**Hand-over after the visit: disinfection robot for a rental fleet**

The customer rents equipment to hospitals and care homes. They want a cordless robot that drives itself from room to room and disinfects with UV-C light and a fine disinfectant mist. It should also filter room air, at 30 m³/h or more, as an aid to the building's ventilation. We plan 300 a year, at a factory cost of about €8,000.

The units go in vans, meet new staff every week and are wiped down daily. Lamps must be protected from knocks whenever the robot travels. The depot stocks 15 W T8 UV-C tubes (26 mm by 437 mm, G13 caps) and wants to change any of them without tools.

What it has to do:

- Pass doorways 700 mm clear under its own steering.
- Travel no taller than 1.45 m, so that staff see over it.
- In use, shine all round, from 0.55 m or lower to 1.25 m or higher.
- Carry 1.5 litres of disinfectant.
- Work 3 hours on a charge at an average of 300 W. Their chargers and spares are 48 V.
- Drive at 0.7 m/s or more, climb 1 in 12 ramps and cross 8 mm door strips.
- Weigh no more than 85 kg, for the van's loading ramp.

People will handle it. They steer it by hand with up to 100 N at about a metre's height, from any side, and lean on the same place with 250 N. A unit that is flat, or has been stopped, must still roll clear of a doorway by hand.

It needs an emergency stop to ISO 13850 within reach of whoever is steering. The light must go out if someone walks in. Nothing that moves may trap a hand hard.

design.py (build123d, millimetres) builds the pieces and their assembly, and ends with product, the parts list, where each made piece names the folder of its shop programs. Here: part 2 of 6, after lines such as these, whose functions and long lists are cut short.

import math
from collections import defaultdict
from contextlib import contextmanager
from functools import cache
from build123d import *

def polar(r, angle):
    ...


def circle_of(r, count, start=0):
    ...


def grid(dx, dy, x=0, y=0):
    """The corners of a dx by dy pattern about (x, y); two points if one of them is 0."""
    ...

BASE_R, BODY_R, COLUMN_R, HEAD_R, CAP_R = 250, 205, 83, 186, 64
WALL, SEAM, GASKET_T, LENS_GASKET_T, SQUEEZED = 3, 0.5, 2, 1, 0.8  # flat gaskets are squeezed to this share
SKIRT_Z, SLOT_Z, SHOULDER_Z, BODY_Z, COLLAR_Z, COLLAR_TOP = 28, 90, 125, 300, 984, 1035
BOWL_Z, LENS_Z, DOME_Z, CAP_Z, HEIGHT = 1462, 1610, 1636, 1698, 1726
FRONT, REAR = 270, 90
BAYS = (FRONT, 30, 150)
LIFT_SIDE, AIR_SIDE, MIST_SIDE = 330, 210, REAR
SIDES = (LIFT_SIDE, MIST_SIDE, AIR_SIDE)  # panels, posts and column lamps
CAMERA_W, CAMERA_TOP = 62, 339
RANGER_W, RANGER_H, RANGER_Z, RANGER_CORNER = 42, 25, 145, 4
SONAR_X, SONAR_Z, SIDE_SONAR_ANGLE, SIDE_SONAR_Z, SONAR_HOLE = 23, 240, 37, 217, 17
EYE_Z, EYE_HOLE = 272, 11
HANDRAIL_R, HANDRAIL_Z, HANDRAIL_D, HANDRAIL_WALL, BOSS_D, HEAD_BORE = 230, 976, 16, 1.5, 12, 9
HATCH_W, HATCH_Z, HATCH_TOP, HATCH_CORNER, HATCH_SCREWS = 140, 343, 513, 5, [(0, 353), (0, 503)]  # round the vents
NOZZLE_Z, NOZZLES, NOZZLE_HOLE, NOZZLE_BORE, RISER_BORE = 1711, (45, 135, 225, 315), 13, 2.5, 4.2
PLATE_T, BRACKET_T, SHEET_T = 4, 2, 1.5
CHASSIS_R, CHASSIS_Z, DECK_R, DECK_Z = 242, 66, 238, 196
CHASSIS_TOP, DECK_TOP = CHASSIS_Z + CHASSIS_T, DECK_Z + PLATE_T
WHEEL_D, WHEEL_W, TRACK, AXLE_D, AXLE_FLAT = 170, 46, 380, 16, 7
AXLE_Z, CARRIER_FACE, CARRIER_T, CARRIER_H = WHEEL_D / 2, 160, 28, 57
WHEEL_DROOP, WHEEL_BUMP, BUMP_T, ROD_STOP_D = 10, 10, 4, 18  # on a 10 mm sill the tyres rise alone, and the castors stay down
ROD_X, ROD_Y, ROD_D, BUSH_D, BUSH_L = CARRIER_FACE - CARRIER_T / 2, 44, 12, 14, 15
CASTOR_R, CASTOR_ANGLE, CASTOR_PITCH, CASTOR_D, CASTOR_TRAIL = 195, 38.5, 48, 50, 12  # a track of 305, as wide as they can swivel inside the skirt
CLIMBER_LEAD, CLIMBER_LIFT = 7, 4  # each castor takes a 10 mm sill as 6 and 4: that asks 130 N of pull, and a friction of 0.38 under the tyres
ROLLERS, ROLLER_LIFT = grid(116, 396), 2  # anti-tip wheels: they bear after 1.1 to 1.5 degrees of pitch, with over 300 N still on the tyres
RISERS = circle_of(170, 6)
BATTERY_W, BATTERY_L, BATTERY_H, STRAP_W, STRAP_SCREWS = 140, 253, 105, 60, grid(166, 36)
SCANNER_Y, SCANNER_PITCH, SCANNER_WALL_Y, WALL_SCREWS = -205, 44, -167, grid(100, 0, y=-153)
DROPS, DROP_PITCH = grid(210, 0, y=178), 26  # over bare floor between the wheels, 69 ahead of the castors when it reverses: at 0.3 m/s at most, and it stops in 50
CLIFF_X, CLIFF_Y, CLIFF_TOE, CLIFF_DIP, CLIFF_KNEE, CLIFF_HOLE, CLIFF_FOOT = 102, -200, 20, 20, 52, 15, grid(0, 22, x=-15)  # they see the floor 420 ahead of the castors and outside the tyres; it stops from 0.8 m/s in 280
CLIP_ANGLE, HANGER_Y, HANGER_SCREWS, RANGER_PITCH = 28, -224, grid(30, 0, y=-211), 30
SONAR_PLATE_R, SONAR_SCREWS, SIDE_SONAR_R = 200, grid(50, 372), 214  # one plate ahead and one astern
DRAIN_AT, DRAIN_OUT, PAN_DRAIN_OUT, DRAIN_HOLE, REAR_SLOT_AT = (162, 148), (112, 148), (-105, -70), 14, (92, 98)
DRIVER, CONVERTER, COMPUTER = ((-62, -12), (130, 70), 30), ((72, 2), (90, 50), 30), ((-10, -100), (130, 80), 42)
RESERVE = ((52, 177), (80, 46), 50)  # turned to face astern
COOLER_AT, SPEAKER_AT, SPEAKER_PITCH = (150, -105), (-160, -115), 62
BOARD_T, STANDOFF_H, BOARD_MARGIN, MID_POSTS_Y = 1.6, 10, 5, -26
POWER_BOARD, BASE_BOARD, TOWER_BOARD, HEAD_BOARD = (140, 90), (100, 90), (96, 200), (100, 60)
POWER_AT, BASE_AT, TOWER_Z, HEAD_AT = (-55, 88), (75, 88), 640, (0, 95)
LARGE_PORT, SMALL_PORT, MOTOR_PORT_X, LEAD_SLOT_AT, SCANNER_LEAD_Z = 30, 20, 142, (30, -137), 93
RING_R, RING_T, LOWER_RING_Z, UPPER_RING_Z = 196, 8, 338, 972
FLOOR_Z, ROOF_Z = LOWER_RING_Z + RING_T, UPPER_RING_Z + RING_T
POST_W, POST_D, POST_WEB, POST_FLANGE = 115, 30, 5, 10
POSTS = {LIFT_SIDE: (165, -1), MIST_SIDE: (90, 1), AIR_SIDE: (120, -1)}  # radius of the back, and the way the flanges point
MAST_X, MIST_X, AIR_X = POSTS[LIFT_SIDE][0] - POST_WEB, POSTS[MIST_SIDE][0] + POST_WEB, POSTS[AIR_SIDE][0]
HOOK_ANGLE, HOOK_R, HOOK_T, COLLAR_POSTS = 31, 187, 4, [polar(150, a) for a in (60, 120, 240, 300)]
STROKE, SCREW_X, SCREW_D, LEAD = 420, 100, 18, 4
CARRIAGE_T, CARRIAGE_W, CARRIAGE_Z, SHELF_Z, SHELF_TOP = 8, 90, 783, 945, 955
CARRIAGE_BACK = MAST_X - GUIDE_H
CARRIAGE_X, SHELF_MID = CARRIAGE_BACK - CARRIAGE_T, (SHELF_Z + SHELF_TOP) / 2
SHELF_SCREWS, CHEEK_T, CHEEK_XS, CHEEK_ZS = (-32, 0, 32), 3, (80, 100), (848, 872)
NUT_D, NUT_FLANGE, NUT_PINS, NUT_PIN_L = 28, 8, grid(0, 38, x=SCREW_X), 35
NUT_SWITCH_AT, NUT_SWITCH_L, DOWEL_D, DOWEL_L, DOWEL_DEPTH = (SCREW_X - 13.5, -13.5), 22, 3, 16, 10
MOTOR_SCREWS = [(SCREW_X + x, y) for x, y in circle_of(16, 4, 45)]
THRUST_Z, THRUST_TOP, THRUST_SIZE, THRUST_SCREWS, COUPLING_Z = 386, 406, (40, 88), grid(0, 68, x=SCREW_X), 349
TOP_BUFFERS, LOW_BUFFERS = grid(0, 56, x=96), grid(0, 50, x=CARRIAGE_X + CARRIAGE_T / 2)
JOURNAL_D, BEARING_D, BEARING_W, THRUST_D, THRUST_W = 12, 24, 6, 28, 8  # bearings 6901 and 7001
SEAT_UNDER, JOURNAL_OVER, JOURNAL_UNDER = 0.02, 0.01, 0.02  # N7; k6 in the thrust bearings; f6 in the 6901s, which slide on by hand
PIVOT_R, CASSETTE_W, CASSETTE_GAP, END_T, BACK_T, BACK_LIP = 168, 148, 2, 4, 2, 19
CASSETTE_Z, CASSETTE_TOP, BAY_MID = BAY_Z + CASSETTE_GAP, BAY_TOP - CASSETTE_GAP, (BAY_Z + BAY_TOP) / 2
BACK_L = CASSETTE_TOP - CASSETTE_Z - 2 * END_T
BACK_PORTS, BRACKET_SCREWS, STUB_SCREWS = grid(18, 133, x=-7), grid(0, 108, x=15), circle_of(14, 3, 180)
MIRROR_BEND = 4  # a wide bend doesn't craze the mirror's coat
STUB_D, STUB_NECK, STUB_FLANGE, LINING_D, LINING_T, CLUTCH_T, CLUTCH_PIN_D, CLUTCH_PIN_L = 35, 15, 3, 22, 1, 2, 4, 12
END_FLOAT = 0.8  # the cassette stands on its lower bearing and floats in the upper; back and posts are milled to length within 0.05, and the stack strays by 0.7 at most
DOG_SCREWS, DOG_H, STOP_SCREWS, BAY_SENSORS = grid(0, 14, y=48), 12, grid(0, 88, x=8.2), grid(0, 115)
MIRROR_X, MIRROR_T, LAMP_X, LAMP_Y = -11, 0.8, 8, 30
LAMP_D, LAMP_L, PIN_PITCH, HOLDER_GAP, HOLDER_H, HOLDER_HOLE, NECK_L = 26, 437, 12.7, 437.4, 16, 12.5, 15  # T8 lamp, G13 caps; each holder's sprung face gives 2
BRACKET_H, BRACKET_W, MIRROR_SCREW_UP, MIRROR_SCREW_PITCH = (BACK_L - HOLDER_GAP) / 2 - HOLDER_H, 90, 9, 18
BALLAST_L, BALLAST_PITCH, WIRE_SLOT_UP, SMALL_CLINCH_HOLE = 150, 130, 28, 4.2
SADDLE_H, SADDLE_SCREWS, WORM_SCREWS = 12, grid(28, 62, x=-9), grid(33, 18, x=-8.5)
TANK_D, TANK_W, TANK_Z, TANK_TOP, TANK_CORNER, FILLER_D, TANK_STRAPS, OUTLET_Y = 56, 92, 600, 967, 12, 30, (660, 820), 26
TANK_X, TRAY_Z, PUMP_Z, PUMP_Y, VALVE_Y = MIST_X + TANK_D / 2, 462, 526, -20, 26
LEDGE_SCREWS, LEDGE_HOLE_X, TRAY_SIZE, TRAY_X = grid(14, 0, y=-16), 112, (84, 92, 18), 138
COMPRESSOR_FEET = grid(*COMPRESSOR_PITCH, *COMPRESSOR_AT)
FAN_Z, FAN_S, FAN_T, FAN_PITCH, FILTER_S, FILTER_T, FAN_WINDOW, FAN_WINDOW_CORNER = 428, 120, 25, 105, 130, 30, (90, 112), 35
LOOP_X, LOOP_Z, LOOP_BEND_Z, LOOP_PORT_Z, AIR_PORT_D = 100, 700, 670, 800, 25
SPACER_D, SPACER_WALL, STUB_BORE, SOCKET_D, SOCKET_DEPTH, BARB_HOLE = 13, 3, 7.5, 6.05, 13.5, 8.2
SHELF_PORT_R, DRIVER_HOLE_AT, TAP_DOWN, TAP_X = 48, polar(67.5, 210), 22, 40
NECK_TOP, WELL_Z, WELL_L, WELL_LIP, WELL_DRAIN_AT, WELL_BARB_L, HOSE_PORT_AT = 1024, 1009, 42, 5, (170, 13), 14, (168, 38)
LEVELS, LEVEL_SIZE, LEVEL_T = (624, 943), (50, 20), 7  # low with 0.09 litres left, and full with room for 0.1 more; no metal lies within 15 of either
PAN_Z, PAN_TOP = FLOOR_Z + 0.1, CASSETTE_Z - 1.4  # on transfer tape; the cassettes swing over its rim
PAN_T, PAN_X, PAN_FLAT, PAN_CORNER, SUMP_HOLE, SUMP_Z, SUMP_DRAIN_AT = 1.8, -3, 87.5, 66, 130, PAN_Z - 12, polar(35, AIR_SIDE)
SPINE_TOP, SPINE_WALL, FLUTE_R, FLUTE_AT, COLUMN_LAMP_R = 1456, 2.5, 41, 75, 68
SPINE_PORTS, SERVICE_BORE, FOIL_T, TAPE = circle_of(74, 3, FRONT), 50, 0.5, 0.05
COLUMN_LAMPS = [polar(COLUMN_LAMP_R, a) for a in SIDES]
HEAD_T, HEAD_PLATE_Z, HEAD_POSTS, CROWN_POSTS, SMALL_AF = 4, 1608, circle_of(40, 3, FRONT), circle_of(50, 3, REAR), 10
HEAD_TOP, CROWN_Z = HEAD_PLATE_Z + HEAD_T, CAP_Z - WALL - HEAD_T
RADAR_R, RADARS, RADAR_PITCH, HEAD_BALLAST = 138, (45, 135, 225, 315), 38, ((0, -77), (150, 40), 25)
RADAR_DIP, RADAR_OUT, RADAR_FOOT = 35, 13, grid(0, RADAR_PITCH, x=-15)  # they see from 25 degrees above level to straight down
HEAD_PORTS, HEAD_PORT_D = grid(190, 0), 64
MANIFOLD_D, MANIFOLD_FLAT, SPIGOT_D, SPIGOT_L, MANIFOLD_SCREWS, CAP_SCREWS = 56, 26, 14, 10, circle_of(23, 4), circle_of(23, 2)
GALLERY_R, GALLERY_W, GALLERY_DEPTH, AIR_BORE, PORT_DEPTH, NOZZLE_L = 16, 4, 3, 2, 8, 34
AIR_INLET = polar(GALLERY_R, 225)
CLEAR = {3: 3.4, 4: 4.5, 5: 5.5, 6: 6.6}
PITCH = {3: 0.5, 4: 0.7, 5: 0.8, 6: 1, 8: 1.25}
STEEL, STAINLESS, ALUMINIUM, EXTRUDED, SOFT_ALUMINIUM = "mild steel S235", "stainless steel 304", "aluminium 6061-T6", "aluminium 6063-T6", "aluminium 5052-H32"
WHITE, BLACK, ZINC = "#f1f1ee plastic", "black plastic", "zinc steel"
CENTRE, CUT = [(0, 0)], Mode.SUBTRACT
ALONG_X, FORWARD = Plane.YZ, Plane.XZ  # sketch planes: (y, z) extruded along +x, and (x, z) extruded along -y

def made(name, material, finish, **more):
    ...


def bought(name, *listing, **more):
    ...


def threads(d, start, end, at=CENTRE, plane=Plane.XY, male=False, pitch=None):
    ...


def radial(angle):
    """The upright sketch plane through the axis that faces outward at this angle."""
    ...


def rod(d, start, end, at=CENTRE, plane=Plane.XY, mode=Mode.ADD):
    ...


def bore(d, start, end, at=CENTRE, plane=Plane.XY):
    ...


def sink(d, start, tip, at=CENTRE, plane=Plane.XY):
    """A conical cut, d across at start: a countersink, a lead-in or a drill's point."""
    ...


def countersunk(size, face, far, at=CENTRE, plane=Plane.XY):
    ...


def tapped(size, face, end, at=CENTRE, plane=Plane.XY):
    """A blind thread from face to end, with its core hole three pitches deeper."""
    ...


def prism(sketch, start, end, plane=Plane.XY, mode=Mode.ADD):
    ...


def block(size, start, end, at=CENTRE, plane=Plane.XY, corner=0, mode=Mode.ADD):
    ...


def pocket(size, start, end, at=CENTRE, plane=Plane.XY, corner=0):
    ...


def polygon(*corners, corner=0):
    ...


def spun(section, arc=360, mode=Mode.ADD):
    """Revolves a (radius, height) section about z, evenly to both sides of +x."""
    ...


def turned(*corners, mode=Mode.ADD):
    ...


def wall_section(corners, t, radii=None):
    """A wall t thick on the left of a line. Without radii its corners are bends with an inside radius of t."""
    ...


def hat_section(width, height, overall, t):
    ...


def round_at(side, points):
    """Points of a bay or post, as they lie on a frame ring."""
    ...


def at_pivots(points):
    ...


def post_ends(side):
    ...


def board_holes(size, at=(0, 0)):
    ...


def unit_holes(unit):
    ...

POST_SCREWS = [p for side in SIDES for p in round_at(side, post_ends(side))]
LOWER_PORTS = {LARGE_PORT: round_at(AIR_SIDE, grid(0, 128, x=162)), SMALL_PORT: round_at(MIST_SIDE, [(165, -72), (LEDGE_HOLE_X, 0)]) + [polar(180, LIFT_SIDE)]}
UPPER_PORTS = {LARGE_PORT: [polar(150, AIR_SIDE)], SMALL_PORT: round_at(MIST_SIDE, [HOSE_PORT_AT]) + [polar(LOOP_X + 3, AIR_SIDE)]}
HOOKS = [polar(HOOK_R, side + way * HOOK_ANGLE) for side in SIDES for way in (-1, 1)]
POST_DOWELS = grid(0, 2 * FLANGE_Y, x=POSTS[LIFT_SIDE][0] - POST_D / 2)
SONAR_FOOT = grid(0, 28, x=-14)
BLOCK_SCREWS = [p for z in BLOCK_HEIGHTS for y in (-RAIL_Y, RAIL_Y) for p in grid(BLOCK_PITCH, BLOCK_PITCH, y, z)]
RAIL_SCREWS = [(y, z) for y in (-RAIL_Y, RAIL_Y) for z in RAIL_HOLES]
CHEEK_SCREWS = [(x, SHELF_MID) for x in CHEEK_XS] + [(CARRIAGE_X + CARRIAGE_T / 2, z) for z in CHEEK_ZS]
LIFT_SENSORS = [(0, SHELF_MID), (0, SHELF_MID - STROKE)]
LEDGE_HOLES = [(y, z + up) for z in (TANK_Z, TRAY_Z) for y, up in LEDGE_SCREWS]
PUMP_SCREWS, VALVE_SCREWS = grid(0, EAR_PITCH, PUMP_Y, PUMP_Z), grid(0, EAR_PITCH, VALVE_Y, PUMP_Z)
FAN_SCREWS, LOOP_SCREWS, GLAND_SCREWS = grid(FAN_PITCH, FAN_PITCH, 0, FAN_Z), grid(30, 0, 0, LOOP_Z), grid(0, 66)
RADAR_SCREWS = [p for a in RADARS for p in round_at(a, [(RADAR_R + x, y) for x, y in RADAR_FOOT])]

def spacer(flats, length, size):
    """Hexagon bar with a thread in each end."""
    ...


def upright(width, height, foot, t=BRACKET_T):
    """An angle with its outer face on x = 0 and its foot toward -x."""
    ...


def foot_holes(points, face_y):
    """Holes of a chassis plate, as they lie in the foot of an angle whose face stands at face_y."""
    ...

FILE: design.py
@made("Ranger hanger", STEEL, "black paint")
def make_ranger_hanger():
    drop = DECK_Z - RANGER_Z
    with BuildPart() as hanger:
        upright(46, drop + 12, 21)
        bore(CLEAR[4], 0, BRACKET_T, foot_holes(HANGER_SCREWS, HANGER_Y))
        bore(CLEAR[3], -BRACKET_T, 0, grid(RANGER_PITCH, 0, y=drop), ALONG_X)
        bore(14, -BRACKET_T, 0, [(0, drop)], ALONG_X)
    return hanger.part


CLIFF_SEAT = Pos(0, 0, CLIFF_KNEE) * Rot(0, -CLIFF_DIP, 0) * Pos(0, 0, CLIFF_HOLE) * ALONG_X.location


@made("Cliff hanger", STEEL, "black paint")
def make_cliff_hanger():  # its sensor looks down through the scanner's slot, above the scan plane
    back, down = polar(CLIFF_HOLE + 10, 90 + CLIFF_DIP)
    with BuildPart() as hanger:
        prism(wall_section([(-22, 0), (0, 0), (0, CLIFF_KNEE), (back, CLIFF_KNEE + down)], BRACKET_T), -17, 17, FORWARD)
        bore(CLEAR[4], 0, BRACKET_T, CLIFF_FOOT)
        bore(HOLDER_HOLE, -BRACKET_T - 1, 1, plane=Plane(CLIFF_SEAT))
    return hanger.part


@made("Sonar plate", STEEL, ZINC)
def make_sonar_plate():
    pair, eye = SONAR_Z - DECK_TOP, EYE_Z - DECK_TOP
    with BuildPart() as plate:
        upright(72, pair + 14, 22)
        block((26, 40), -BRACKET_T, 0, [(0, eye - 9)], ALONG_X, corner=6)
        bore(CLEAR[4], 0, BRACKET_T, foot_holes(SONAR_SCREWS[::2], SONAR_PLATE_R))
        bore(HOLDER_HOLE, -BRACKET_T, 0, grid(2 * SONAR_X, 0, y=pair) + [(0, eye)], ALONG_X)
    return plate.part


@made("Sonar angle", STEEL, ZINC)
def make_sonar_angle():
    z = SIDE_SONAR_Z - DECK_TOP
    with BuildPart() as angle:
        upright(42, z + 11, 22)
        bore(CLEAR[4], 0, BRACKET_T, SONAR_FOOT)
        bore(HOLDER_HOLE, -BRACKET_T, 0, [(0, z)], ALONG_X)
    return angle.part


def board(size):
    with BuildPart() as bare:
        block(size, 0, BOARD_T)
        bore(3.2, 0, BOARD_T, board_holes(size))
    return bare.part


@made("Power board", "FR4", "green")
def make_power_board():
    return board(POWER_BOARD)


@made("Base board", "FR4", "green")
def make_base_board():
    return board(BASE_BOARD)


@made("Tower board", "FR4", "green")
def make_tower_board():
    return board(TOWER_BOARD)


@made("Head board", "FR4", "green")
def make_head_board():
    return board(HEAD_BOARD)


# ================================================================ Frame and lift
def bearing_seats(d, face, floor, far, at=CENTRE):
    """An N7 seat with a lead-in; its shoulder touches the outer ring only."""
    bore(d - SEAT_UNDER, face, floor, at)
    bore(d - 3, floor, far, at)
    sink(d + 1, face, face + math.copysign(d / 2 + 0.5, floor - face), at)


@made("Lower ring", ALUMINIUM, "aluminium")
def make_lower_ring():
    with BuildPart() as ring:
        rod(2 * RING_R, 0, RING_T)
        for d, points in ((SUMP_HOLE, CENTRE), (CLEAR[6], RISERS), (CLEAR[5], POST_SCREWS), (8.2, HOOKS), *LOWER_PORTS.items(),
                          (25.2, [polar(SCREW_X, LIFT_SIDE)]), (CLEAR[4], round_at(LIFT_SIDE, MOTOR_SCREWS)), (6, round_at(LIFT_SIDE, THRUST_SCREWS)),
                          (4, round_at(LIFT_SIDE, LOW_BUFFERS) + round_at(MIST_SIDE, COMPRESSOR_FEET)),
                          (CLEAR[3], CAMERA_SCREWS), (DOWEL_D + 0.1, round_at(LIFT_SIDE, POST_DOWELS))):
            bore(d, 0, RING_T, points)
        bearing_seats(BEARING_D, RING_T, RING_T - BEARING_W, 0, at_pivots(CENTRE))
    return ring.part


CAMERA_SCREWS = grid(44, 0, y=-188)


@made("Upper ring", ALUMINIUM, "aluminium")
def make_upper_ring():
    with BuildPart() as ring:
        rod(2 * RING_R, 0, RING_T)
        for d, points in ((2 * COLUMN_R + 3, CENTRE), (CLEAR[5], POST_SCREWS + COLLAR_POSTS), (4, HOOKS + at_pivots(SADDLE_SCREWS)), (6, at_pivots(STOP_SCREWS)),
                          (8, at_pivots(BAY_SENSORS)), (FILLER_D + 4, [polar(TANK_X, MIST_SIDE)]), (DRAIN_HOLE, round_at(MIST_SIDE, [WELL_DRAIN_AT])), *UPPER_PORTS.items(),
                          (DOWEL_D + 0.1, round_at(LIFT_SIDE, POST_DOWELS)), (10, at_pivots([DRIVER_HOLE_AT]))):  # the last: a cassette's back unscrews in place, for its ballast
            bore(d, 0, RING_T, points)
        bearing_seats(BEARING_D, 0, BEARING_W, RING_T, at_pivots(CENTRE) + [polar(SCREW_X, LIFT_SIDE)])
        for bay in BAYS:
            tapped(5, RING_R, RING_R - 11, [(0, HANDRAIL_Z - UPPER_RING_Z)], radial(bay))
    return ring.part


def post(side):
    """The channel that all three posts are cut from, with threads in its ends."""
    back, way = POSTS[side]
    half = [(0, POST_W / 2), (POST_D, POST_W / 2), (POST_D, POST_W / 2 - POST_FLANGE), (POST_WEB, POST_W / 2 - POST_FLANGE)]
    prism(polygon(*[(back + way * x, y) for x, y in half + [(x, -y) for x, y in reversed(half)]], corner=1), FLOOR_Z, UPPER_RING_Z)
    tapped(5, FLOOR_Z, FLOOR_Z + 13, post_ends(side))
    tapped(5, UPPER_RING_Z, UPPER_RING_Z - 13, post_ends(side))


@made("Lift post", EXTRUDED, "aluminium")
def make_lift_post():
    with BuildPart() as mast:
        post(LIFT_SIDE)
        bore(4, MAST_X, MAST_X + POST_WEB, RAIL_SCREWS, ALONG_X)
        bore(8, MAST_X, MAST_X + POST_WEB, LIFT_SENSORS, ALONG_X)
        for face, way in ((FLOOR_Z, 1), (UPPER_RING_Z, -1)):  # dowels set the rails to the lead screw
            floor = face + way * DOWEL_DEPTH
            bore(DOWEL_D, face, floor, POST_DOWELS)
            sink(DOWEL_D, floor, floor + way * 0.3 * DOWEL_D, POST_DOWELS)
    return mast.part


STRAP_SCREW_X = MIST_X + 15


@made("Mist post", EXTRUDED, "aluminium")
def make_mist_post():
    with BuildPart() as mast:
        post(MIST_SIDE)
        bore(4, MIST_X - POST_WEB, MIST_X, LEDGE_HOLES + PUMP_SCREWS + VALVE_SCREWS, ALONG_X)
        bore(4, -POST_W, POST_W, [(STRAP_SCREW_X, z) for z in TANK_STRAPS + LEVELS], FORWARD)
    return mast.part


@made("Air post", EXTRUDED, "aluminium")
def make_air_post():
    with BuildPart() as mast:
        post(AIR_SIDE)
        pocket(FAN_WINDOW, AIR_X - POST_WEB, AIR_X, [(0, FAN_Z)], ALONG_X, FAN_WINDOW_CORNER)
        for d, points in ((AIR_PORT_D, [(0, LOOP_PORT_Z)]), (3, board_holes(TOWER_BOARD, (0, TOWER_Z))), (4, LOOP_SCREWS)):
            bore(d, AIR_X - POST_WEB, AIR_X, points, ALONG_X)
        bore(CLEAR[4], AIR_X - POST_WEB, AIR_X, HATCH_SCREWS, ALONG_X)
        tapped(4, AIR_X, AIR_X - 10, FAN_SCREWS, ALONG_X)
    return mast.part


@made("Hatch post", ALUMINIUM, "aluminium")
def make_hatch_post():
    return spacer(SMALL_AF, BODY_R - WALL - 0.1 - AIR_X, 4)


def pan_body(inset=0, top=PAN_TOP):
    """Three flats pass the posts and the lift; between them it reaches in under the cassettes. Its sump has a 45 degree wall."""
    floor, land, r = SUMP_Z + inset, PAN_Z + inset, SUMP_HOLE / 2 - 3 - inset * math.tan(math.radians(22.5))
    with BuildPart() as body:
        for z in (land, top):
            less = inset + (PAN_TOP - z) * math.tan(math.radians(TRAY_DRAFT))
            with BuildSketch(Plane((PAN_X, 0, z))) as outline:
                RegularPolygon(PAN_FLAT - less, 3, major_radius=False, rotation=180)
                fillet(outline.vertices(), PAN_CORNER - less)
        loft(ruled=True)
        fillet(body.edges().group_by(Axis.Z)[0], 3.5 - inset)
        turned((0, floor), (r - land + floor, floor), (r, land), (0, land))
        for z, radius in ((land, 4 + inset), (floor, 6 - inset)):
            fillet(body.edges().filter_by(lambda e: e.is_closed and abs(e.center().Z - z) < 0.01), radius)
    return body.part


@made("Catch pan", "ASA", WHITE)
def make_catch_pan():  # wider than column and upper ring's bore: what gets past the wipers leaves by its drain, clear of the boards
    with BuildPart() as pan:
        add(pan_body())
        add(pan_body(PAN_T), mode=CUT)
        bore(HOLDER_HOLE, SUMP_Z, SUMP_Z + PAN_T, round_at(-LIFT_SIDE, [SUMP_DRAIN_AT]))
    return pan.part


@made("Collar post", ALUMINIUM, "aluminium")
def make_collar_post():
    return spacer(SMALL_AF, COLLAR_TOP - WALL - ROOF_Z, 5)


@made("Carriage plate", ALUMINIUM, "aluminium")
def make_carriage_plate():
    with BuildPart() as plate:
        block((CARRIAGE_W, SHELF_TOP - CARRIAGE_Z), CARRIAGE_X, CARRIAGE_BACK, [(0, (SHELF_TOP + CARRIAGE_Z) / 2)], ALONG_X, corner=2)
        bore(CLEAR[4], CARRIAGE_X, CARRIAGE_BACK, BLOCK_SCREWS, ALONG_X)
        bore(CLEAR[5], CARRIAGE_X, CARRIAGE_BACK, [(y, SHELF_MID) for y in SHELF_SCREWS], ALONG_X)
        for way in (-1, 1):
            tapped(4, way * CARRIAGE_W / 2, way * (CARRIAGE_W / 2 - 8), CHEEK_SCREWS[2:], FORWARD)
    return plate.part


@made("Column shelf", ALUMINIUM, "aluminium")
def make_column_shelf():  # its butt edge and the spine's ends are milled square: they set the column to the rails within 0.6 at the upper ring
    with BuildPart() as shelf:
        with BuildSketch(Plane.XY.offset(SHELF_Z)) as outline:
            Circle(COLUMN_R)
            Rectangle(CARRIAGE_X, CARRIAGE_W, align=(Align.MIN, Align.CENTER))
            fillet(outline.vertices().filter_by_position(Axis.X, 1, COLUMN_R - 1), 7)
        extrude(amount=SHELF_TOP - SHELF_Z)
        for d, points in ((SERVICE_BORE, CENTRE), (NUT_D + 1, [(SCREW_X, 0)]), (4, NUT_PINS + TOP_BUFFERS + GLAND_SCREWS),
                          (HOLDER_HOLE, round_at(-LIFT_SIDE, COLUMN_LAMPS)), (CLEAR[6], round_at(-LIFT_SIDE, SPINE_PORTS)), (SMALL_PORT, circle_of(SHELF_PORT_R, 3, 60))):
            bore(d, SHELF_Z, SHELF_TOP, points)
        tapped(5, CARRIAGE_X, CARRIAGE_X - 9, [(y, SHELF_MID) for y in SHELF_SCREWS if y], ALONG_X)
        bore(5, SCREW_X, CARRIAGE_X, [(0, SHELF_MID)], ALONG_X)
        for way in (-1, 1):
            tapped(4, way * CARRIAGE_W / 2, way * (CARRIAGE_W / 2 - 8), CHEEK_SCREWS[:2], FORWARD)
    return shelf.part


@made("Carriage cheek", ALUMINIUM, "aluminium")
def make_carriage_cheek():
    nose, heel = CHEEK_XS[0] - 6, CHEEK_ZS[0] - 8
    with BuildPart() as cheek:
        prism(polygon((nose, SHELF_TOP + 2), (nose, SHELF_Z - 6), (CARRIAGE_X - 4, heel), (CARRIAGE_BACK + 1.5, heel), (CARRIAGE_BACK + 1.5, SHELF_TOP + 2), corner=2), 0, CHEEK_T, FORWARD)
        bore(CLEAR[4], 0, CHEEK_T, CHEEK_SCREWS, FORWARD)
    return cheek.part


@made("Thrust block", ALUMINIUM, "aluminium")
def make_thrust_block():
    height = THRUST_TOP - THRUST_Z
    with BuildPart() as housing:
        block(THRUST_SIZE, 0, height, [(SCREW_X, 0)], corner=8)
        bore(CLEAR[6], 0, height, THRUST_SCREWS)
        bearing_seats(THRUST_D, height, height - 2 * THRUST_W, 0, [(SCREW_X, 0)])
    return housing.part


@made("Thrust cover", ALUMINIUM, "aluminium")
def make_thrust_cover():
    with BuildPart() as cover:
        block(THRUST_SIZE, 0, CHEEK_T, [(SCREW_X, 0)], corner=8)
        bore(CLEAR[6], 0, CHEEK_T, THRUST_SCREWS)
        bore(THRUST_D - 4, 0, CHEEK_T, [(SCREW_X, 0)])
    return cover.part


@made("Thrust spacer", ALUMINIUM, "aluminium")
def make_thrust_spacer():
    with BuildPart() as tube:
        rod(SPACER_D, 0, THRUST_Z - FLOOR_Z)
        bore(SPACER_D - 2 * SPACER_WALL, 0, THRUST_Z - FLOOR_Z)
    return tube.part


# ================================================================ Lamp cassettes
def screw_ports(points, size, wall, opening):
    """Open screw ports of an extruded section; opening gives the way that each one's slit faces."""
    core = round(size - PITCH[size], 1)
    with Locations(*[Location(p, opening(*p)) for p in points]):
        Circle(core / 2 + wall)
        Circle(core / 2, mode=CUT)
        Rectangle(core + 2 * wall, core / 2, align=(Align.MIN, Align.CENTER), mode=CUT)


@made("Cassette back", EXTRUDED, "#f1f1ee paint")
def make_cassette_back():  # it shuts the bay flush with the body
    with BuildPart() as back:
        with BuildSketch() as section:
            Rectangle(2 * BODY_R, CASSETTE_W)
            with Locations((PIVOT_R, 0)):
                Circle(BODY_R, mode=Mode.INTERSECT)
            offset(amount=-BACK_T, mode=CUT)
            with Locations((BACK_LIP, 0)):
                Rectangle(2 * BODY_R, 2 * BODY_R, align=(Align.MIN, Align.CENTER), mode=CUT)
            fillet(section.vertices(), 0.6)
            with Locations(*[(x, y + math.copysign(4.5, y)) for x, y in BACK_PORTS]):
                Rectangle(3, 4)
            screw_ports(BACK_PORTS, 4, 2.1, lambda x, y: math.copysign(90, -y))
        extrude(amount=BACK_L)
        bore(4, 0, 10, BACK_PORTS)
        bore(4, BACK_L - 10, BACK_L, BACK_PORTS)
    return back.part


@made("Cassette end", ALUMINIUM, "aluminium")
def make_cassette_end():
    with BuildPart() as plate:
        with BuildSketch() as outline:
            Rectangle(BODY_R, CASSETTE_W)
            with Locations((PIVOT_R, 0)):
                Circle(BODY_R, mode=Mode.INTERSECT)
            with Locations((-PIVOT_R, 0)):
                Circle(BODY_R - WALL - 1, mode=Mode.INTERSECT)
            fillet(outline.vertices(), 2)
        extrude(amount=END_T)
        bore(JOURNAL_D + 0.2, 0, END_T)
        bore(3, 0, END_T, STUB_SCREWS + BRACKET_SCREWS)
        countersunk(4, 0, END_T, BACK_PORTS)
        bore(CLEAR[4], 0, END_T, [(x, -y) for x, y in DOG_SCREWS])
    return plate.part


@made("Bay reflector", "aluminium 1050-H14", "polished aluminium")
def make_bay_reflector():
    half, lip = BACK_L / 2, BACK_LIP - 1
    side = [(MIRROR_X, 50), (lip, CASSETTE_W / 2 - BACK_T - 1.5)]  # its edges lie inside the rounded lips of the back
    with BuildPart() as mirror_sheet:
        prism(wall_section([(x, -y) for x, y in reversed(side)] + side, MIRROR_T, [MIRROR_BEND] * 2), 3 - half, half - 3)
        holes = grid(MIRROR_SCREW_PITCH, 2 * (half - BRACKET_H - MIRROR_SCREW_UP)) + grid(0, BALLAST_PITCH)
        bore(CLEAR[3], MIRROR_X - MIRROR_T, MIRROR_X, holes, ALONG_X)
        pocket((40, 24), MIRROR_X - MIRROR_T, MIRROR_X, grid(0, 2 * (half - WIRE_SLOT_UP)), ALONG_X, corner=8)
    return mirror_sheet.part


@made("Lamp bracket", STAINLESS, "stainless steel")
def make_lamp_bracket():
    front, rear, ear, (x, y) = 26, MIRROR_X + SHEET_T, 6, BRACKET_SCREWS[-1]
    with BuildPart() as bracket:
        prism(wall_section([(x - ear, 0), (front, 0), (front, BRACKET_H), (rear, BRACKET_H), (rear, BRACKET_H + MIRROR_SCREW_UP + 5)], SHEET_T), -BRACKET_W / 2, BRACKET_W / 2, FORWARD)
        block((2 * ear, 2 * (y + ear)), 0, SHEET_T, [(x, 0)], corner=3)  # its screws' heads stand in the corners of the bay
        bore(CLEAR[3], 0, SHEET_T, BRACKET_SCREWS)
        bore(HOLDER_HOLE, BRACKET_H - SHEET_T, BRACKET_H, grid(0, 2 * LAMP_Y, x=LAMP_X))
        bore(SMALL_CLINCH_HOLE, MIRROR_X, rear, grid(MIRROR_SCREW_PITCH, 0, y=BRACKET_H + MIRROR_SCREW_UP), ALONG_X)
    return bracket.part


DRIVE_STUB_L = ROOF_Z + SADDLE_H - 2 - CASSETTE_TOP
SET_SCREW_Z = ROOF_Z + 5


def stub(flange_d, flange_z, shoulder, length):
    """A pivot that stands on a cassette's end plate at z = 0, with a pilot below."""
    r, flange, neck, top = (JOURNAL_D - JOURNAL_UNDER) / 2, flange_d / 2, STUB_NECK / 2, flange_z + STUB_FLANGE
    turned((0, -3.5), (r - 0.5, -3.5), (r, -3), (r, flange_z), (flange, flange_z), (flange, top), (neck, top), (neck, shoulder), (r, shoulder), (r, length - 0.5), (r - 0.5, length), (0, length))


@made("Cable stub", "stainless steel 303", "stainless steel")
def make_cable_stub():
    with BuildPart() as pivot:
        stub(STUB_D, 0, CASSETTE_Z - FLOOR_Z, CASSETTE_Z - LOWER_RING_Z)
        bore(CLEAR[3], 0, STUB_FLANGE, STUB_SCREWS)
        bore(STUB_BORE, -END_T, CASSETTE_Z - LOWER_RING_Z)
    return pivot.part


@made("Drive stub", "stainless steel 303", "stainless steel")
def make_drive_stub():  # its flange is the disc of a slip clutch
    bottom = DRIVE_STUB_L - SOCKET_DEPTH
    with BuildPart() as pivot:
        stub(LINING_D, LINING_T, UPPER_RING_Z - CASSETTE_TOP - END_FLOAT, DRIVE_STUB_L)
        rod(STUB_NECK, 0.4, LINING_T)  # centres the lower lining
        bore(SOCKET_D, bottom + 0.5, DRIVE_STUB_L)
        bore(SOCKET_D - 0.25, bottom, DRIVE_STUB_L)
        sink(SOCKET_D - 0.25, bottom, bottom - 1.75)
        bore(4, 0, JOURNAL_D, [(0, SET_SCREW_Z - CASSETTE_TOP)], ALONG_X)
    return pivot.part


@made("Clutch plate", STAINLESS, "stainless steel")
def make_clutch_plate():  # 105 N on two linings slip at 0.7 N m: a hand can't strip the 1 N m worm, and the cassette's edge nips with 9 N
    with BuildPart() as plate:
        rod(STUB_D + 3, 0, CLUTCH_T)
        bore(STUB_NECK + 0.6, 0, CLUTCH_T)
        bore(CLUTCH_PIN_D + 0.3, 0, CLUTCH_T, STUB_SCREWS)
    return plate.part


@made("Stop dog", STEEL, ZINC)
def make_stop_dog():
    with BuildPart() as dog:
        block((10, 26), 0, DOG_H, [(0, 48)])
        bore(4, 0, DOG_H, DOG_SCREWS)
    return dog.part


@made("Motor saddle", STEEL, ZINC)
def make_motor_saddle():
    with BuildPart() as saddle:
        prism(hat_section(38, SADDLE_H, 76, BRACKET_T), -32, 15, ALONG_X)
        bore(CLEAR[4], 0, BRACKET_T, SADDLE_SCREWS)
        bore(CLEAR[3], SADDLE_H, SADDLE_H + BRACKET_T, WORM_SCREWS)
        bore(11, SADDLE_H, SADDLE_H + BRACKET_T)
    return saddle.part


# ================================================================ Mist and air
def tank_body(inset=0, top=NECK_TOP):
    with BuildPart() as body:
        block((TANK_D - 2 * inset, TANK_W - 2 * inset), inset, TANK_TOP - TANK_Z - inset)
        fillet(body.edges(), TANK_CORNER - inset)
        rod(FILLER_D - 2 * inset, TANK_TOP - TANK_Z - TANK_CORNER, top - TANK_Z)
        if inset:
            root = body.edges().filter_by(GeomType.CIRCLE).filter_by(lambda e: e.is_closed).sort_by(Axis.Z)[0]
            fillet(root, inset)
    return body.part


@made("Tank", "HDPE", "#dfe3e0 plastic")
def make_tank():  # 1.5 litres
    with BuildPart() as tank:
        add(tank_body())
        add(tank_body(WALL), mode=CUT)
        bore(BARB_HOLE, 0, WALL + 1, grid(0, 2 * OUTLET_Y))
    return tank.part


def tank_strap(width, stand_off=0):
    tail, front, side = STRAP_SCREW_X - 8, MIST_X + TANK_D + stand_off + SHEET_T, POST_W / 2 + SHEET_T
    with BuildPart() as strap:
        prism(wall_section([(tail, -side), (front, -side), (front, side), (tail, side)], SHEET_T), -width / 2, width / 2)
        bore(CLEAR[4], -POST_W, POST_W, [(STRAP_SCREW_X, 0)], FORWARD)
    return strap.part


@made("Tank strap", STAINLESS, "stainless steel")
def make_tank_strap():
    return tank_strap(20)


@made("Sensor band", "PA12", WHITE, flexible=True)
def make_sensor_band():  # tape doesn't last on HDPE: this plastic band springs a level sensor flat onto the bare tank
    return tank_strap(14, LEVEL_T - 0.4)


PAD_SIZE, PAD_T = (12, 300), (POST_W - 2 * POST_FLANGE - TANK_W) / 2


@made("Tank pad", "rubber EPDM", "black rubber")
def make_tank_pad():
    with BuildPart() as pad:
        block(PAD_SIZE, 0, PAD_T, corner=2)
    return pad.part


@made("Neck pad", "rubber EPDM", "black rubber")
def make_neck_pad():
    with BuildPart() as pad:
        rod(FILLER_D + 20, 0, UPPER_RING_Z - TANK_TOP)
        bore(FILLER_D, 0, UPPER_RING_Z - TANK_TOP)
    return pad.part


@made("Ledge", STAINLESS, "stainless steel")
def make_ledge():
    with BuildPart() as ledge:
        prism(wall_section([(MIST_X + 46, 0), (MIST_X, 0), (MIST_X, -24)], BRACKET_T), -15, 15, FORWARD)
        bore(CLEAR[4], MIST_X, MIST_X + BRACKET_T, LEDGE_SCREWS, ALONG_X)
        bore(HOLDER_HOLE, -BRACKET_T, 0, [(LEDGE_HOLE_X, 0)])
    return ledge.part


TRAY_T, TRAY_DRAFT = 1.7, 5


def tray_body(inset=0, top=TRAY_SIZE[2]):
    length, width, depth = TRAY_SIZE
    with BuildPart() as body:
        for z in (inset, top):
            less = inset + (depth - z) * math.tan(math.radians(TRAY_DRAFT))
            with BuildSketch(Plane((TRAY_X, 0, z))):
                RectangleRounded(length - 2 * less, width - 2 * less, 14 - less)
        loft(ruled=True)
        fillet(body.edges().group_by(Axis.Z)[0], 4.5 - inset)
    return body.part


@made("Drip tray", "PP", "grey plastic")
def make_drip_tray():
    with BuildPart() as tray:
        add(tray_body())
        add(tray_body(TRAY_T), mode=CUT)
        bore(HOLDER_HOLE, 0, TRAY_T, [(LEDGE_HOLE_X, 0)])
    return tray.part


# The fan draws room air through the tower and presses it through the filter; a foam duct leads it from there to the hatch's vents.
# The clean side is under pressure, so no leak can let unfiltered air into it.
FILTER_FRAME, FILTER_PLAY, FILTER_GASKET_T, FOAM_SQUEEZED, FILTER_LIP = 6, 0.5, 6, 0.75, (100, 27)
FILTER_X, FILTER_Z, HOLDER_SIDE = AIR_X + FAN_T + SHEET_T + FOAM_SQUEEZED * FILTER_GASKET_T, FAN_Z - FILTER_PLAY, FILTER_S / 2 + FILTER_PLAY + SHEET_T
FILTER_SEAT = 2 * (HOLDER_SIDE - 2 * SHEET_T)


@made("Filter holder", SOFT_ALUMINIUM, "aluminium")
def make_filter_holder():  # it covers the fan's whole face, and the filter pulls out between its four lips; z is the way of the air
    width, depth = FILTER_LIP
    lip = wall_section([(0, 0), (HOLDER_SIDE, 0), (HOLDER_SIDE, depth)], SHEET_T) - Rectangle(FILTER_SEAT, depth)
    with BuildPart() as holder:
        block([FILTER_SEAT] * 2, 0, SHEET_T, corner=3)
        for angle in range(0, 360, 90):
            prism(lip, -width / 2, width / 2, radial(angle))
        bore(FAN_S - 4, 0, SHEET_T)
        bore(CLEAR[4], 0, SHEET_T, grid(FAN_PITCH, FAN_PITCH))
    return holder.part

@made("Filter gasket", "foam", "dark grey foam")
def make_filter_gasket():  # closed-cell, all round under the filter's frame
    with BuildPart() as gasket:
        block([FILTER_SEAT] * 2, 0, FILTER_GASKET_T, corner=3)
        pocket([FILTER_SEAT - 2 * FILTER_FRAME] * 2, 0, FILTER_GASKET_T, corner=3)
    return gasket.part


FOAM_T, FOAM_R, FOAM_X = 10, BODY_R - WALL - 0.05, FILTER_X + FILTER_T - 7  # the filter squeezes the foam by a quarter to a third
DUCT_S = FILTER_S - 2 * FOAM_T


@made("Duct gasket", "foam", "dark grey foam")
def make_duct_gasket():  # bonded into the hatch above and below its vents; it presses the filter onto its gasket
    with BuildPart() as gasket:
        rod(2 * FOAM_R, 0, FOAM_T)
        block((2 * (FOAM_R - FOAM_X), FILTER_S), 0, FOAM_T, [(FOAM_R, 0)], mode=Mode.INTERSECT)
    return gasket.part


@made("Duct side gasket", "foam", "dark grey foam")
def make_duct_side_gasket():
    depth = 19
    with BuildPart() as gasket:
        block((depth, DUCT_S), 0, FOAM_T, [(depth / 2, 0)])
    return gasket.part


# ================================================================ Column and head
@made("Column spine", EXTRUDED, "#f1f1ee paint")
def make_column_spine():
    length = SPINE_TOP - SHELF_TOP

    def trefoil(inset, tip):
        with BuildSketch() as outline:
            Circle(COLUMN_R - inset)
            with Locations(*[polar(FLUTE_AT, a) for a in SIDES]):
                Circle(FLUTE_R + inset, mode=CUT)
            fillet([v for v in outline.vertices() if len({round(e.radius) for e in outline.edges() if e.distance_to(v) < 0.001}) > 1], tip)
        return outline.sketch

    with BuildPart() as spine:
        with BuildSketch():
            add(trefoil(0, 1.5))
            add(trefoil(SPINE_WALL, 1), mode=CUT)
            with PolarLocations(COLUMN_R - SPINE_WALL - 1, 3, FRONT):
                Rectangle(4, 4)
            screw_ports(SPINE_PORTS, 6, 3, lambda x, y: math.degrees(math.atan2(-y, -x)))
        extrude(amount=length)
        bore(6, 0, 18, SPINE_PORTS)
        bore(6, length - 18, length, SPINE_PORTS)
    return spine.part


@made("Column reflector", "aluminium 1050-H14", "polished aluminium")
def make_column_reflector():
    outer, length = FLUTE_R - TAPE, SPINE_TOP - SHELF_TOP - 1
    with BuildPart() as mirror_sheet:
        spun(polygon((outer - FOIL_T, 0), (outer, 0), (outer, length), (outer - FOIL_T, length)), 160)
    return mirror_sheet.part


@made("Column top", ALUMINIUM, "#f1f1ee paint")
def make_column_top():
    t = BOWL_Z - SPINE_TOP
    with BuildPart() as plate:
        rod(2 * COLUMN_R, 0, t)
        for d, points in ((SERVICE_BORE, CENTRE), (HOLDER_HOLE, COLUMN_LAMPS), (CLEAR[5], HEAD_POSTS)):
            bore(d, 0, t, points)
        countersunk(6, t, 0, SPINE_PORTS)
    return plate.part


@made("Head post", ALUMINIUM, "aluminium")
def make_head_post():
    return spacer(SMALL_AF, HEAD_PLATE_Z - BOWL_Z, 5)


@made("Crown post", ALUMINIUM, "aluminium")
def make_crown_post():
    return spacer(SMALL_AF, CROWN_Z - HEAD_TOP, 5)


@made("Head plate", ALUMINIUM, "aluminium")
def make_head_plate():  # its rim centres bowl and light ring
    with BuildPart() as plate:
        rod(2 * (HEAD_R - WALL - 0.5), 0, HEAD_T)
        for d, points in ((SERVICE_BORE, CENTRE), (HEAD_PORT_D, HEAD_PORTS), (CLEAR[5], HEAD_POSTS + CROWN_POSTS),
                          (3, RADAR_SCREWS + board_holes(HEAD_BOARD, HEAD_AT)), (4, unit_holes(HEAD_BALLAST))):
            bore(d, 0, HEAD_T, points)
    return plate.part


RADAR_SEAT = Rot(0, -RADAR_DIP, 0) * Pos(RADAR_OUT, 0, BRACKET_T)


@made("Radar bracket", STEEL, ZINC)
def make_radar_bracket():  # under the head plate: its radar looks out through the plastic bowl
    half = RADAR_PITCH / 2 + 6
    with BuildPart() as bracket:
        prism(wall_section([(-22, 0), (0, 0), polar(RADAR_OUT + 5, RADAR_DIP)], BRACKET_T), -half, half, FORWARD)
        bore(CLEAR[3], 0, BRACKET_T, RADAR_FOOT)
        bore(3, -BRACKET_T - 1, 1, grid(0, RADAR_PITCH), Plane(RADAR_SEAT))
    return bracket.part


@made("Crown plate", ALUMINIUM, "aluminium")
def make_crown_plate():
    with BuildPart() as plate:
        rod(120, 0, HEAD_T)
        for d, points in ((SPIGOT_D + 0.4, CENTRE), (CLEAR[5], CROWN_POSTS), (CLEAR[4], MANIFOLD_SCREWS), (6, [AIR_INLET])):
            bore(d, 0, HEAD_T, points)
    return plate.part


MANIFOLD_Z = CROWN_Z + HEAD_T + SQUEEZED * GASKET_T
MANIFOLD_H, PORT_Z = HEIGHT - WALL - MANIFOLD_Z, NOZZLE_Z - MANIFOLD_Z
FLAT_Z = PORT_Z - 8


@made("Manifold gasket", "rubber EPDM", "black rubber")
def make_manifold_gasket():  # it shuts the air gallery
    with BuildPart() as gasket:
        rod(MANIFOLD_D, 0, GASKET_T)
        for d, points in ((SPIGOT_D + 0.4, CENTRE), (CLEAR[4], MANIFOLD_SCREWS), (7, [AIR_INLET])):
            bore(d, 0, GASKET_T, points)
    return gasket.part


@made("Mist manifold", "stainless steel 316", "stainless steel")
def make_mist_manifold():  # liquid rises in the middle and air from a gallery round it; they meet only in the nozzles' tips
    r, spigot = MANIFOLD_D / 2, SPIGOT_D / 2
    inner, outer = GALLERY_R - GALLERY_W / 2, GALLERY_R + GALLERY_W / 2
    with BuildPart() as manifold:
        turned((0, -SPIGOT_L), (spigot - 1, -SPIGOT_L), (spigot, 1 - SPIGOT_L), (spigot, 0), (r, 0), (r, MANIFOLD_H - 1), (r - 1, MANIFOLD_H), (0, MANIFOLD_H))
        turned((inner, 0), (outer, 0), (outer, GALLERY_DEPTH), (inner, GALLERY_DEPTH), mode=CUT)
        tapped(6, -SPIGOT_L, 6 - SPIGOT_L)
        bore(RISER_BORE, -SPIGOT_L, PORT_Z + 3)
        sink(RISER_BORE, PORT_Z + 3, PORT_Z + 3 + 0.3 * RISER_BORE)
        for angle in NOZZLES:
            pocket((MANIFOLD_D, MANIFOLD_H), MANIFOLD_FLAT, r + 1, [(0, FLAT_Z + MANIFOLD_H / 2)], radial(angle))  # seat of the nozzle's seal
            tapped(8, MANIFOLD_FLAT, MANIFOLD_FLAT - PORT_DEPTH, [(0, PORT_Z)], radial(angle))
            bore(NOZZLE_BORE, 0, r, [(0, PORT_Z)], radial(angle))
            bore(AIR_BORE, 0, PORT_Z, [polar(GALLERY_R, angle)])
        tapped(4, 0, PORT_DEPTH, MANIFOLD_SCREWS)
        tapped(4, MANIFOLD_H, MANIFOLD_H - PORT_DEPTH, CAP_SCREWS)
    return manifold.part


HUB_MOTOR = "hub servo motor 48 V 150 W, 5 N m, 170 x 46 PU tyre, absolute encoder 4096 (RS-485, with winding temperature), spring-applied brake 24 V 4 N m"  # a 5 degree ramp asks 2.6
HUB_MID, HUB_BEARINGS, AXLE_END = TRACK / 2 - CARRIER_FACE, (9, 41), -CARRIER_T - 22


@bought("Hub stator", HUB_MOTOR, "steel", "copper", 1750, threads=threads(AXLE_D, -CARRIER_T - 10, 2 - CARRIER_T, male=True, pitch=1.5))
def make_hub_stator():
    with BuildPart() as stator:
        rod(13, AXLE_END, 0)
        rod(AXLE_D, -CARRIER_T - 10, 2 - CARRIER_T)
        rod(AXLE_D - 0.03, 2 - CARRIER_T, 0)
        pocket((4, AXLE_D), 4 - CARRIER_T, -3, [(-AXLE_FLAT - 2, 0)])
        rod(24, 0, 6)
        rod(17, 6, HUB_BEARINGS[1] + 9.5)
        rod(22, HUB_BEARINGS[0] + 10.05, HUB_BEARINGS[1] - 0.05)
        rod(100, HUB_MID - 2, HUB_MID + 2)
        rod(48, HUB_MID + 2, HUB_MID + 9)  # encoder
        turned((44, HUB_MID - 10), (52, HUB_MID - 10), (52, HUB_MID + 10), (44, HUB_MID + 10))
        with Locations((0, 0, HUB_MID)), PolarLocations(58, 27):  # wound teeth
            Box(15, 9, 26)
    return stator.part


@bought("Hub rotor", HUB_MOTOR, "aluminium", "dark grey paint", 1450)
def make_hub_rotor():
    low, high = HUB_MID - WHEEL_W / 2, HUB_MID + WHEEL_W / 2
    with BuildPart() as rotor:
        rod(146, low, high)
        turned((0, low + 12), (22, low + 12), (22, low + 4), (66.5, low + 4), (66.5, high - 4), (22, high - 4), (22, high - 12), (0, high - 12), mode=CUT)
        bore(35, HUB_BEARINGS[0], HUB_BEARINGS[1] + 10)
        bore(17.2, low, HUB_MID)  # lip seal
    return rotor.part


@bought("Hub bearing", HUB_MOTOR, "bearing steel", "steel", 39)
def make_hub_bearing():
    with BuildPart() as bearing:
        rod(35, 0, 10)
        bore(17.04, 0, 10)
    return bearing.part


@bought("Tyre", HUB_MOTOR, "rubber", "black rubber", 330)
def make_tyre():
    with BuildPart() as tyre:
        rod(WHEEL_D, HUB_MID - WHEEL_W / 2, HUB_MID + WHEEL_W / 2)
        fillet(tyre.edges().filter_by(GeomType.CIRCLE), 7)
        bore(146, 0, 2 * HUB_MID)
    return tyre.part


@bought("Slide bush", "wrapped composite bush 12 x 14 x 15", "bronze", "bronze", 4.5)
def make_slide_bush():
    with BuildPart() as bush:
        rod(BUSH_D + 0.04, 0, BUSH_L)
        bore(ROD_D + 0.02, 0, BUSH_L)
    return bush.part


@bought("Bump washer", "rubber buffer washer 18 x 11.6 x 4, 90 Shore A", "rubber NBR", "black rubber", 0.7)
def make_bump_washer():
    return race(ROD_D - 0.4, ROD_STOP_D, BUMP_T)


CASTOR = "step-climbing swivel castor, top plate 60 x 60, 66 high, 50 x 20 rubber, offset 12, two raised leading wheels, 60 kg"
CASTOR_AXLE, CLIMBER_AXLE = [(-CASTOR_TRAIL, CASTOR_D / 2 - CHASSIS_Z)], [(CLIMBER_LEAD, CASTOR_D / 2 + CLIMBER_LIFT - CHASSIS_Z)]
CLIMBER_Y, CLIMBER_W = 14.7, 6


@bought("Castor plate", CASTOR, ZINC, ZINC, 86)
def make_castor_plate():
    with BuildPart() as plate:
        block((60, 60), -2, 0, corner=5)
        bore(6.2, -2, 0, grid(CASTOR_PITCH, CASTOR_PITCH))
        turned((0, -2), (14.5, -2), (18.5, -5.6), (4, -5.6), (4, -12.2), (6, -12.2), (3.5, -14), (0, -14))  # upper race and king pin
    return plate.part


@bought("Castor fork", CASTOR, ZINC, ZINC, 104)
def make_castor_fork():
    (x, z), = CASTOR_AXLE
    with BuildPart() as fork:
        prism(polygon((20, -10), (-20, -10), (x - 9, z - 7), (CLIMBER_LEAD + 7, z + CLIMBER_LIFT - 7), (20, -18), corner=2), -14.5, 14.5, FORWARD)
        pocket((80, 25), -CHASSIS_Z, -12)
        turned((0, -10), (20, -10), (18.5, -6), (0, -6))
        bore(8.2, -12, 0)
        rod(6, -14.5, 14.5, CASTOR_AXLE, FORWARD)
        for way in (-1, 1):  # rivets of the leading wheels
            rod(8, way * 13, way * (CLIMBER_Y + CLIMBER_W), CLIMBER_AXLE, FORWARD)
            rod(11, way * (CLIMBER_Y + CLIMBER_W - 1.3), way * (CLIMBER_Y + CLIMBER_W), CLIMBER_AXLE, FORWARD)
    return fork.part


def small_wheel(axle, plane):
    with BuildPart() as wheel:
        rod(CASTOR_D, -10, 10, axle, plane)
        fillet(wheel.edges().filter_by(GeomType.CIRCLE), 3)
        rod(15, -12.3, 12.3, axle, plane)
        bore(6.2, -13, 13, axle, plane)
    return wheel.part


@bought("Castor wheel", CASTOR, "rubber", "dark grey rubber", 33)
def make_castor_wheel():
    return small_wheel(CASTOR_AXLE, FORWARD)


@bought("Climbing wheel", CASTOR, "PA6", "grey plastic", 13)
def make_climbing_wheel():
    with BuildPart() as wheel:
        rod(CASTOR_D, 0, CLIMBER_W)
        chamfer(wheel.edges().filter_by(GeomType.CIRCLE), 1.5)
        bore(8.2, 0, CLIMBER_W)
        bore(12, CLIMBER_W - 1.5, CLIMBER_W)
    return wheel.part


ROLLER = "fixed castor, two-hole plate 64 x 28, 50 x 20 rubber, 64 high, 80 kg"
ROLLER_AXLE = [(0, CASTOR_D / 2 + ROLLER_LIFT - CHASSIS_Z)]


@bought("Anti-tip fork", ROLLER, ZINC, ZINC, 80)
def make_anti_tip_fork():
    (_, z), = ROLLER_AXLE
    with BuildPart() as fork:
        prism(polygon((14, 0), (-14, 0), (-8, z - 7), (8, z - 7), corner=1), -14.5, 14.5, ALONG_X)
        pocket((25, 40), -CHASSIS_Z, 0)
        block((CASTOR_PITCH + 16, 28), -2, 0, corner=5)
        bore(6.2, -2, 0, grid(CASTOR_PITCH, 0))
        rod(6, -18, 18, ROLLER_AXLE, ALONG_X)
    return fork.part


@bought("Anti-tip wheel", ROLLER, "rubber", "dark grey rubber", 33)
def make_anti_tip_wheel():
    return small_wheel(ROLLER_AXLE, ALONG_X)


BATTERY_SOCKET = (-25, 60)


@bought("Battery", "lithium-ion battery pack 48 V 25 Ah with protection board (BMS), thermistor and XT60 socket", "ABS", "#24508f plastic", 7000)
def make_battery():
    with BuildPart() as pack:
        block((BATTERY_W, BATTERY_L), 0, BATTERY_H)
        fillet(pack.edges(), 5)
        pocket((15.5, 7.6), -BATTERY_L, 8.5 - BATTERY_L / 2, [BATTERY_SOCKET], FORWARD)
    return pack.part


def cased_unit(unit, fins=0):
    """A case on a foot plate with four screw holes."""
    _, (length, width), height = unit
    block((length, width), 0, 2, corner=3)
    block((length - 22, width), 2, height, corner=3)
    bore(CLEAR[4], 0, 2, unit_holes(((0, 0), *unit[1:])))
    if fins:
        pocket((length, 3), height - 5, height, [(0, 6 * (k - (fins - 1) / 2)) for k in range(fins)])


# Sockets in the tops of the units: place and size
DRIVER_SOCKETS = {"supply": ((0, 24), (11, 15.5)), "left": ((-36, 24), (16, 15.5)), "right": ((36, 24), (16, 15.5)),
                  "left encoder": ((-36, -26), (15, 5)), "right encoder": ((36, -26), (15, 5)), "can": ((0, -26), (10.5, 6)), "safety": ((-17, 24), (13, 6))}
CONVERTER_SOCKETS = {"both": ((-15, 0), (21, 15.5))}
COMPUTER_PORTS = {"scanner": ((-40, -33), (13, 5.5)), "camera": ((-15, -33), (13, 5.5)), "speaker": ((-40, 33), (6.5, 5)), "supply": ((24, 33), (15.5, 6))}


@bought("Wheel driver", "two-channel hub servo driver 48 V, 2 x 10 A, CAN, two STO inputs, two brake outputs with a 24 V forced-release input", "aluminium", "black paint", 420)
def make_wheel_driver():
    with BuildPart() as driver:
        cased_unit(DRIVER, fins=5)
        for at, size in DRIVER_SOCKETS.values():
            pocket(size, DRIVER[2] - 8, DRIVER[2], [at])
    return driver.part


@bought("Reserve battery", "NiMH battery pack 24 V 0.8 Ah in a flanged case, with resettable fuse and leads", "ABS", BLACK, 290)  # 45 minutes of open brakes
def make_reserve_battery():
    with BuildPart() as pack:
        cased_unit(RESERVE)
    return pack.part


@bought("Converter", "DC-DC converter 48 V to 24 V 12 A, 288 W, current limited", "aluminium", "aluminium", 320)
def make_converter():
    with BuildPart() as converter:
        cased_unit(CONVERTER)
        pocket((3, CONVERTER[1][1]), CONVERTER[2] - 6, CONVERTER[2], [(4 + 6 * k, 0) for k in range(5)])
        for at, size in CONVERTER_SOCKETS.values():
            pocket(size, CONVERTER[2] - 8, CONVERTER[2], [at])
    return converter.part


@bought("Computer", "fanless navigation computer 24 V 25 W with CAN, IMU, audio amplifier and Wi-Fi aerial", "aluminium", "dark grey paint", 650)
def make_computer():
    with BuildPart() as computer:
        cased_unit(COMPUTER, fins=9)
        for at, size in COMPUTER_PORTS.values():
            pocket(size, COMPUTER[2] - 12, COMPUTER[2], [at])
        rod(9, COMPUTER[2], COMPUTER[2] + 55, [(44, -33)])  # aerial
    return computer.part


@bought("Speaker", "boxed loudspeaker 52 mm, 8 ohm, 5 W, with leads", "ABS", BLACK, 110)
def make_speaker():
    with BuildPart() as speaker:
        block((SPEAKER_PITCH + 10, 14), 0, 2, corner=5)
        rod(52, 0, 28)
        sink(44, 0, 12)
        bore(CLEAR[4], 0, 2, grid(SPEAKER_PITCH, 0))
    return speaker.part


def fan(side, pitch, hub):
    """An axial fan that blows toward -z."""
    with BuildPart() as unit:
        block((side, side), 0, FAN_T, corner=5)
        bore(side - 4, 0, FAN_T)
        bore(4.3, 0, FAN_T, grid(pitch, pitch))
        rod(hub, 0, FAN_T - 1)
        block((side - 2, 4), 0, 3)
        block((4, side - 2), 0, 3)
        reach = side / 2 - 5
        with PolarLocations(reach / 2, 7), Locations(Location((0, 0, 14), (40, 0, 0))):
            Box(reach, 22, 1.2)
    return unit.part


@bought("Cooling fan", "axial fan 60 x 60 x 25, 24 V 2 W, 38 m3/h", "PBT", BLACK, 64)
def make_cooling_fan():
    return fan(60, 50, 31)


@bought("Air fan", "high-pressure axial fan 120 x 120 x 25, 24 V 11 W, 360 Pa", "PBT", BLACK, 280)  # about 35 m3/h through the filter
def make_air_fan():
    return fan(FAN_S, FAN_PITCH, 42)


@bought("Air filter", "pleated HEPA filter cartridge 130 x 130 x 30", "paper", "white", 80)
def make_air_filter():
    with BuildPart() as cartridge:
        block([FILTER_S] * 2, 0, FILTER_T, corner=2)
        chamfer(cartridge.edges().group_by(Axis.Z)[-1], 1.5)
        pocket((FILTER_S - 2 * FILTER_FRAME, 3), 3, FILTER_T, [(0, 6 * k) for k in range(-9, 10)])
    return cartridge.part


@bought("Scanner", "laser scanner (lidar) 360 degrees, 25 m, 5 V, USB", "ABS", BLACK, 105, threads=threads(3, 0, 6, grid(SCANNER_PITCH, SCANNER_PITCH)))
def make_scanner():
    with BuildPart() as scanner:
        block((56, 56), 0, 24, corner=6)
        turned((0, 24), (26, 24), (25, 47), (22, 50), (0, 50))
        bore(3, 0, 6, grid(SCANNER_PITCH, SCANNER_PITCH))
    return scanner.part


@bought("Drop sensor", "infrared drop sensor 5 V, JST socket", "ABS", BLACK, 6)
def make_drop_sensor():
    with BuildPart() as sensor:
        block((DROP_PITCH + 8, 10), 0, 2, corner=4)
        block((18, 16), 0, 12, corner=2)
        bore(CLEAR[3], 0, 2, grid(DROP_PITCH, 0))
    return sensor.part


@bought("Ranger", "time-of-flight obstacle sensor 5 V, serial, JST socket", "PC", BLACK, 30, threads=threads(3, 0, 6, grid(RANGER_PITCH, 0), ALONG_X))
def make_ranger():
    with BuildPart() as sensor:
        block((RANGER_W + 4, RANGER_H + 4), 0, 19, plane=ALONG_X, corner=3)
        block((RANGER_W - 1.5, RANGER_H - 1.5), 19, 24, plane=ALONG_X, corner=3.5)
        bore(3, 0, 6, grid(RANGER_PITCH, 0), ALONG_X)
    return sensor.part


NECK_THREAD = threads(12, 0, -NECK_L, male=True, pitch=1)


@bought("Sonar", "ultrasonic range sensor 5 V, M12 neck, JST socket", "aluminium", "#7c7c78 plastic", 14, threads=NECK_THREAD)
def make_sonar():
    with BuildPart() as sensor:
        turned((0, -NECK_L), (6, -NECK_L), (6, 0), (7.5, 0), (7.5, 22), (6.5, 23), (0, 23))
    return sensor.part


@bought("Dock eye", "infrared beacon receiver 5 V, M12 neck, JST socket", "PC", "#55504c plastic", 8, threads=NECK_THREAD)
def make_dock_eye():
    with BuildPart() as sensor:
        turned((0, -NECK_L), (6, -NECK_L), (6, 0), (7.5, 0), (7.5, 3), (4.8, 3), (4.8, 11), (3.5, 12), (0, 12))
    return sensor.part


@bought("Cliff sensor", "time-of-flight distance switch 5 V, 0.1 to 1 m, 100 Hz, M12 neck, JST socket", "PC", BLACK, 8, threads=NECK_THREAD)
def make_cliff_sensor():
    with BuildPart() as sensor:
        turned((0, -NECK_L), (6, -NECK_L), (6, 0), (7.5, 0), (7.5, 5), (6.5, 6), (0, 6))
    return sensor.part


@bought("Release button", "momentary push button 12 mm, 1 NO, 36 V DC 2 A, IP65, JST socket", "stainless steel", "#2f7fd0 plastic", 9, threads=NECK_THREAD)
def make_release_button():
    with BuildPart() as button:
        turned((0, -NECK_L), (6, -NECK_L), (6, 0), (9, 0), (8, 2), (5, 2), (5, 3.5), (4, 4), (0, 4))
    return button.part


@bought("Depth camera", "depth camera 5 V, USB, with lead", "aluminium", "#77706e plastic", 70, threads=threads(3, LOWER_RING_Z, LOWER_RING_Z - 6, CAMERA_SCREWS))
def make_depth_camera():
    low = BODY_Z + 1
    with BuildPart() as camera:
        block((CAMERA_W - 3, LOWER_RING_Z - low), 182, BODY_R, [(0, (LOWER_RING_Z + low) / 2)], FORWARD, corner=3)
        rod(2 * BODY_R - 2, low, LOWER_RING_Z, mode=Mode.INTERSECT)
        bore(3, LOWER_RING_Z - 6, LOWER_RING_Z, CAMERA_SCREWS)
    return camera.part
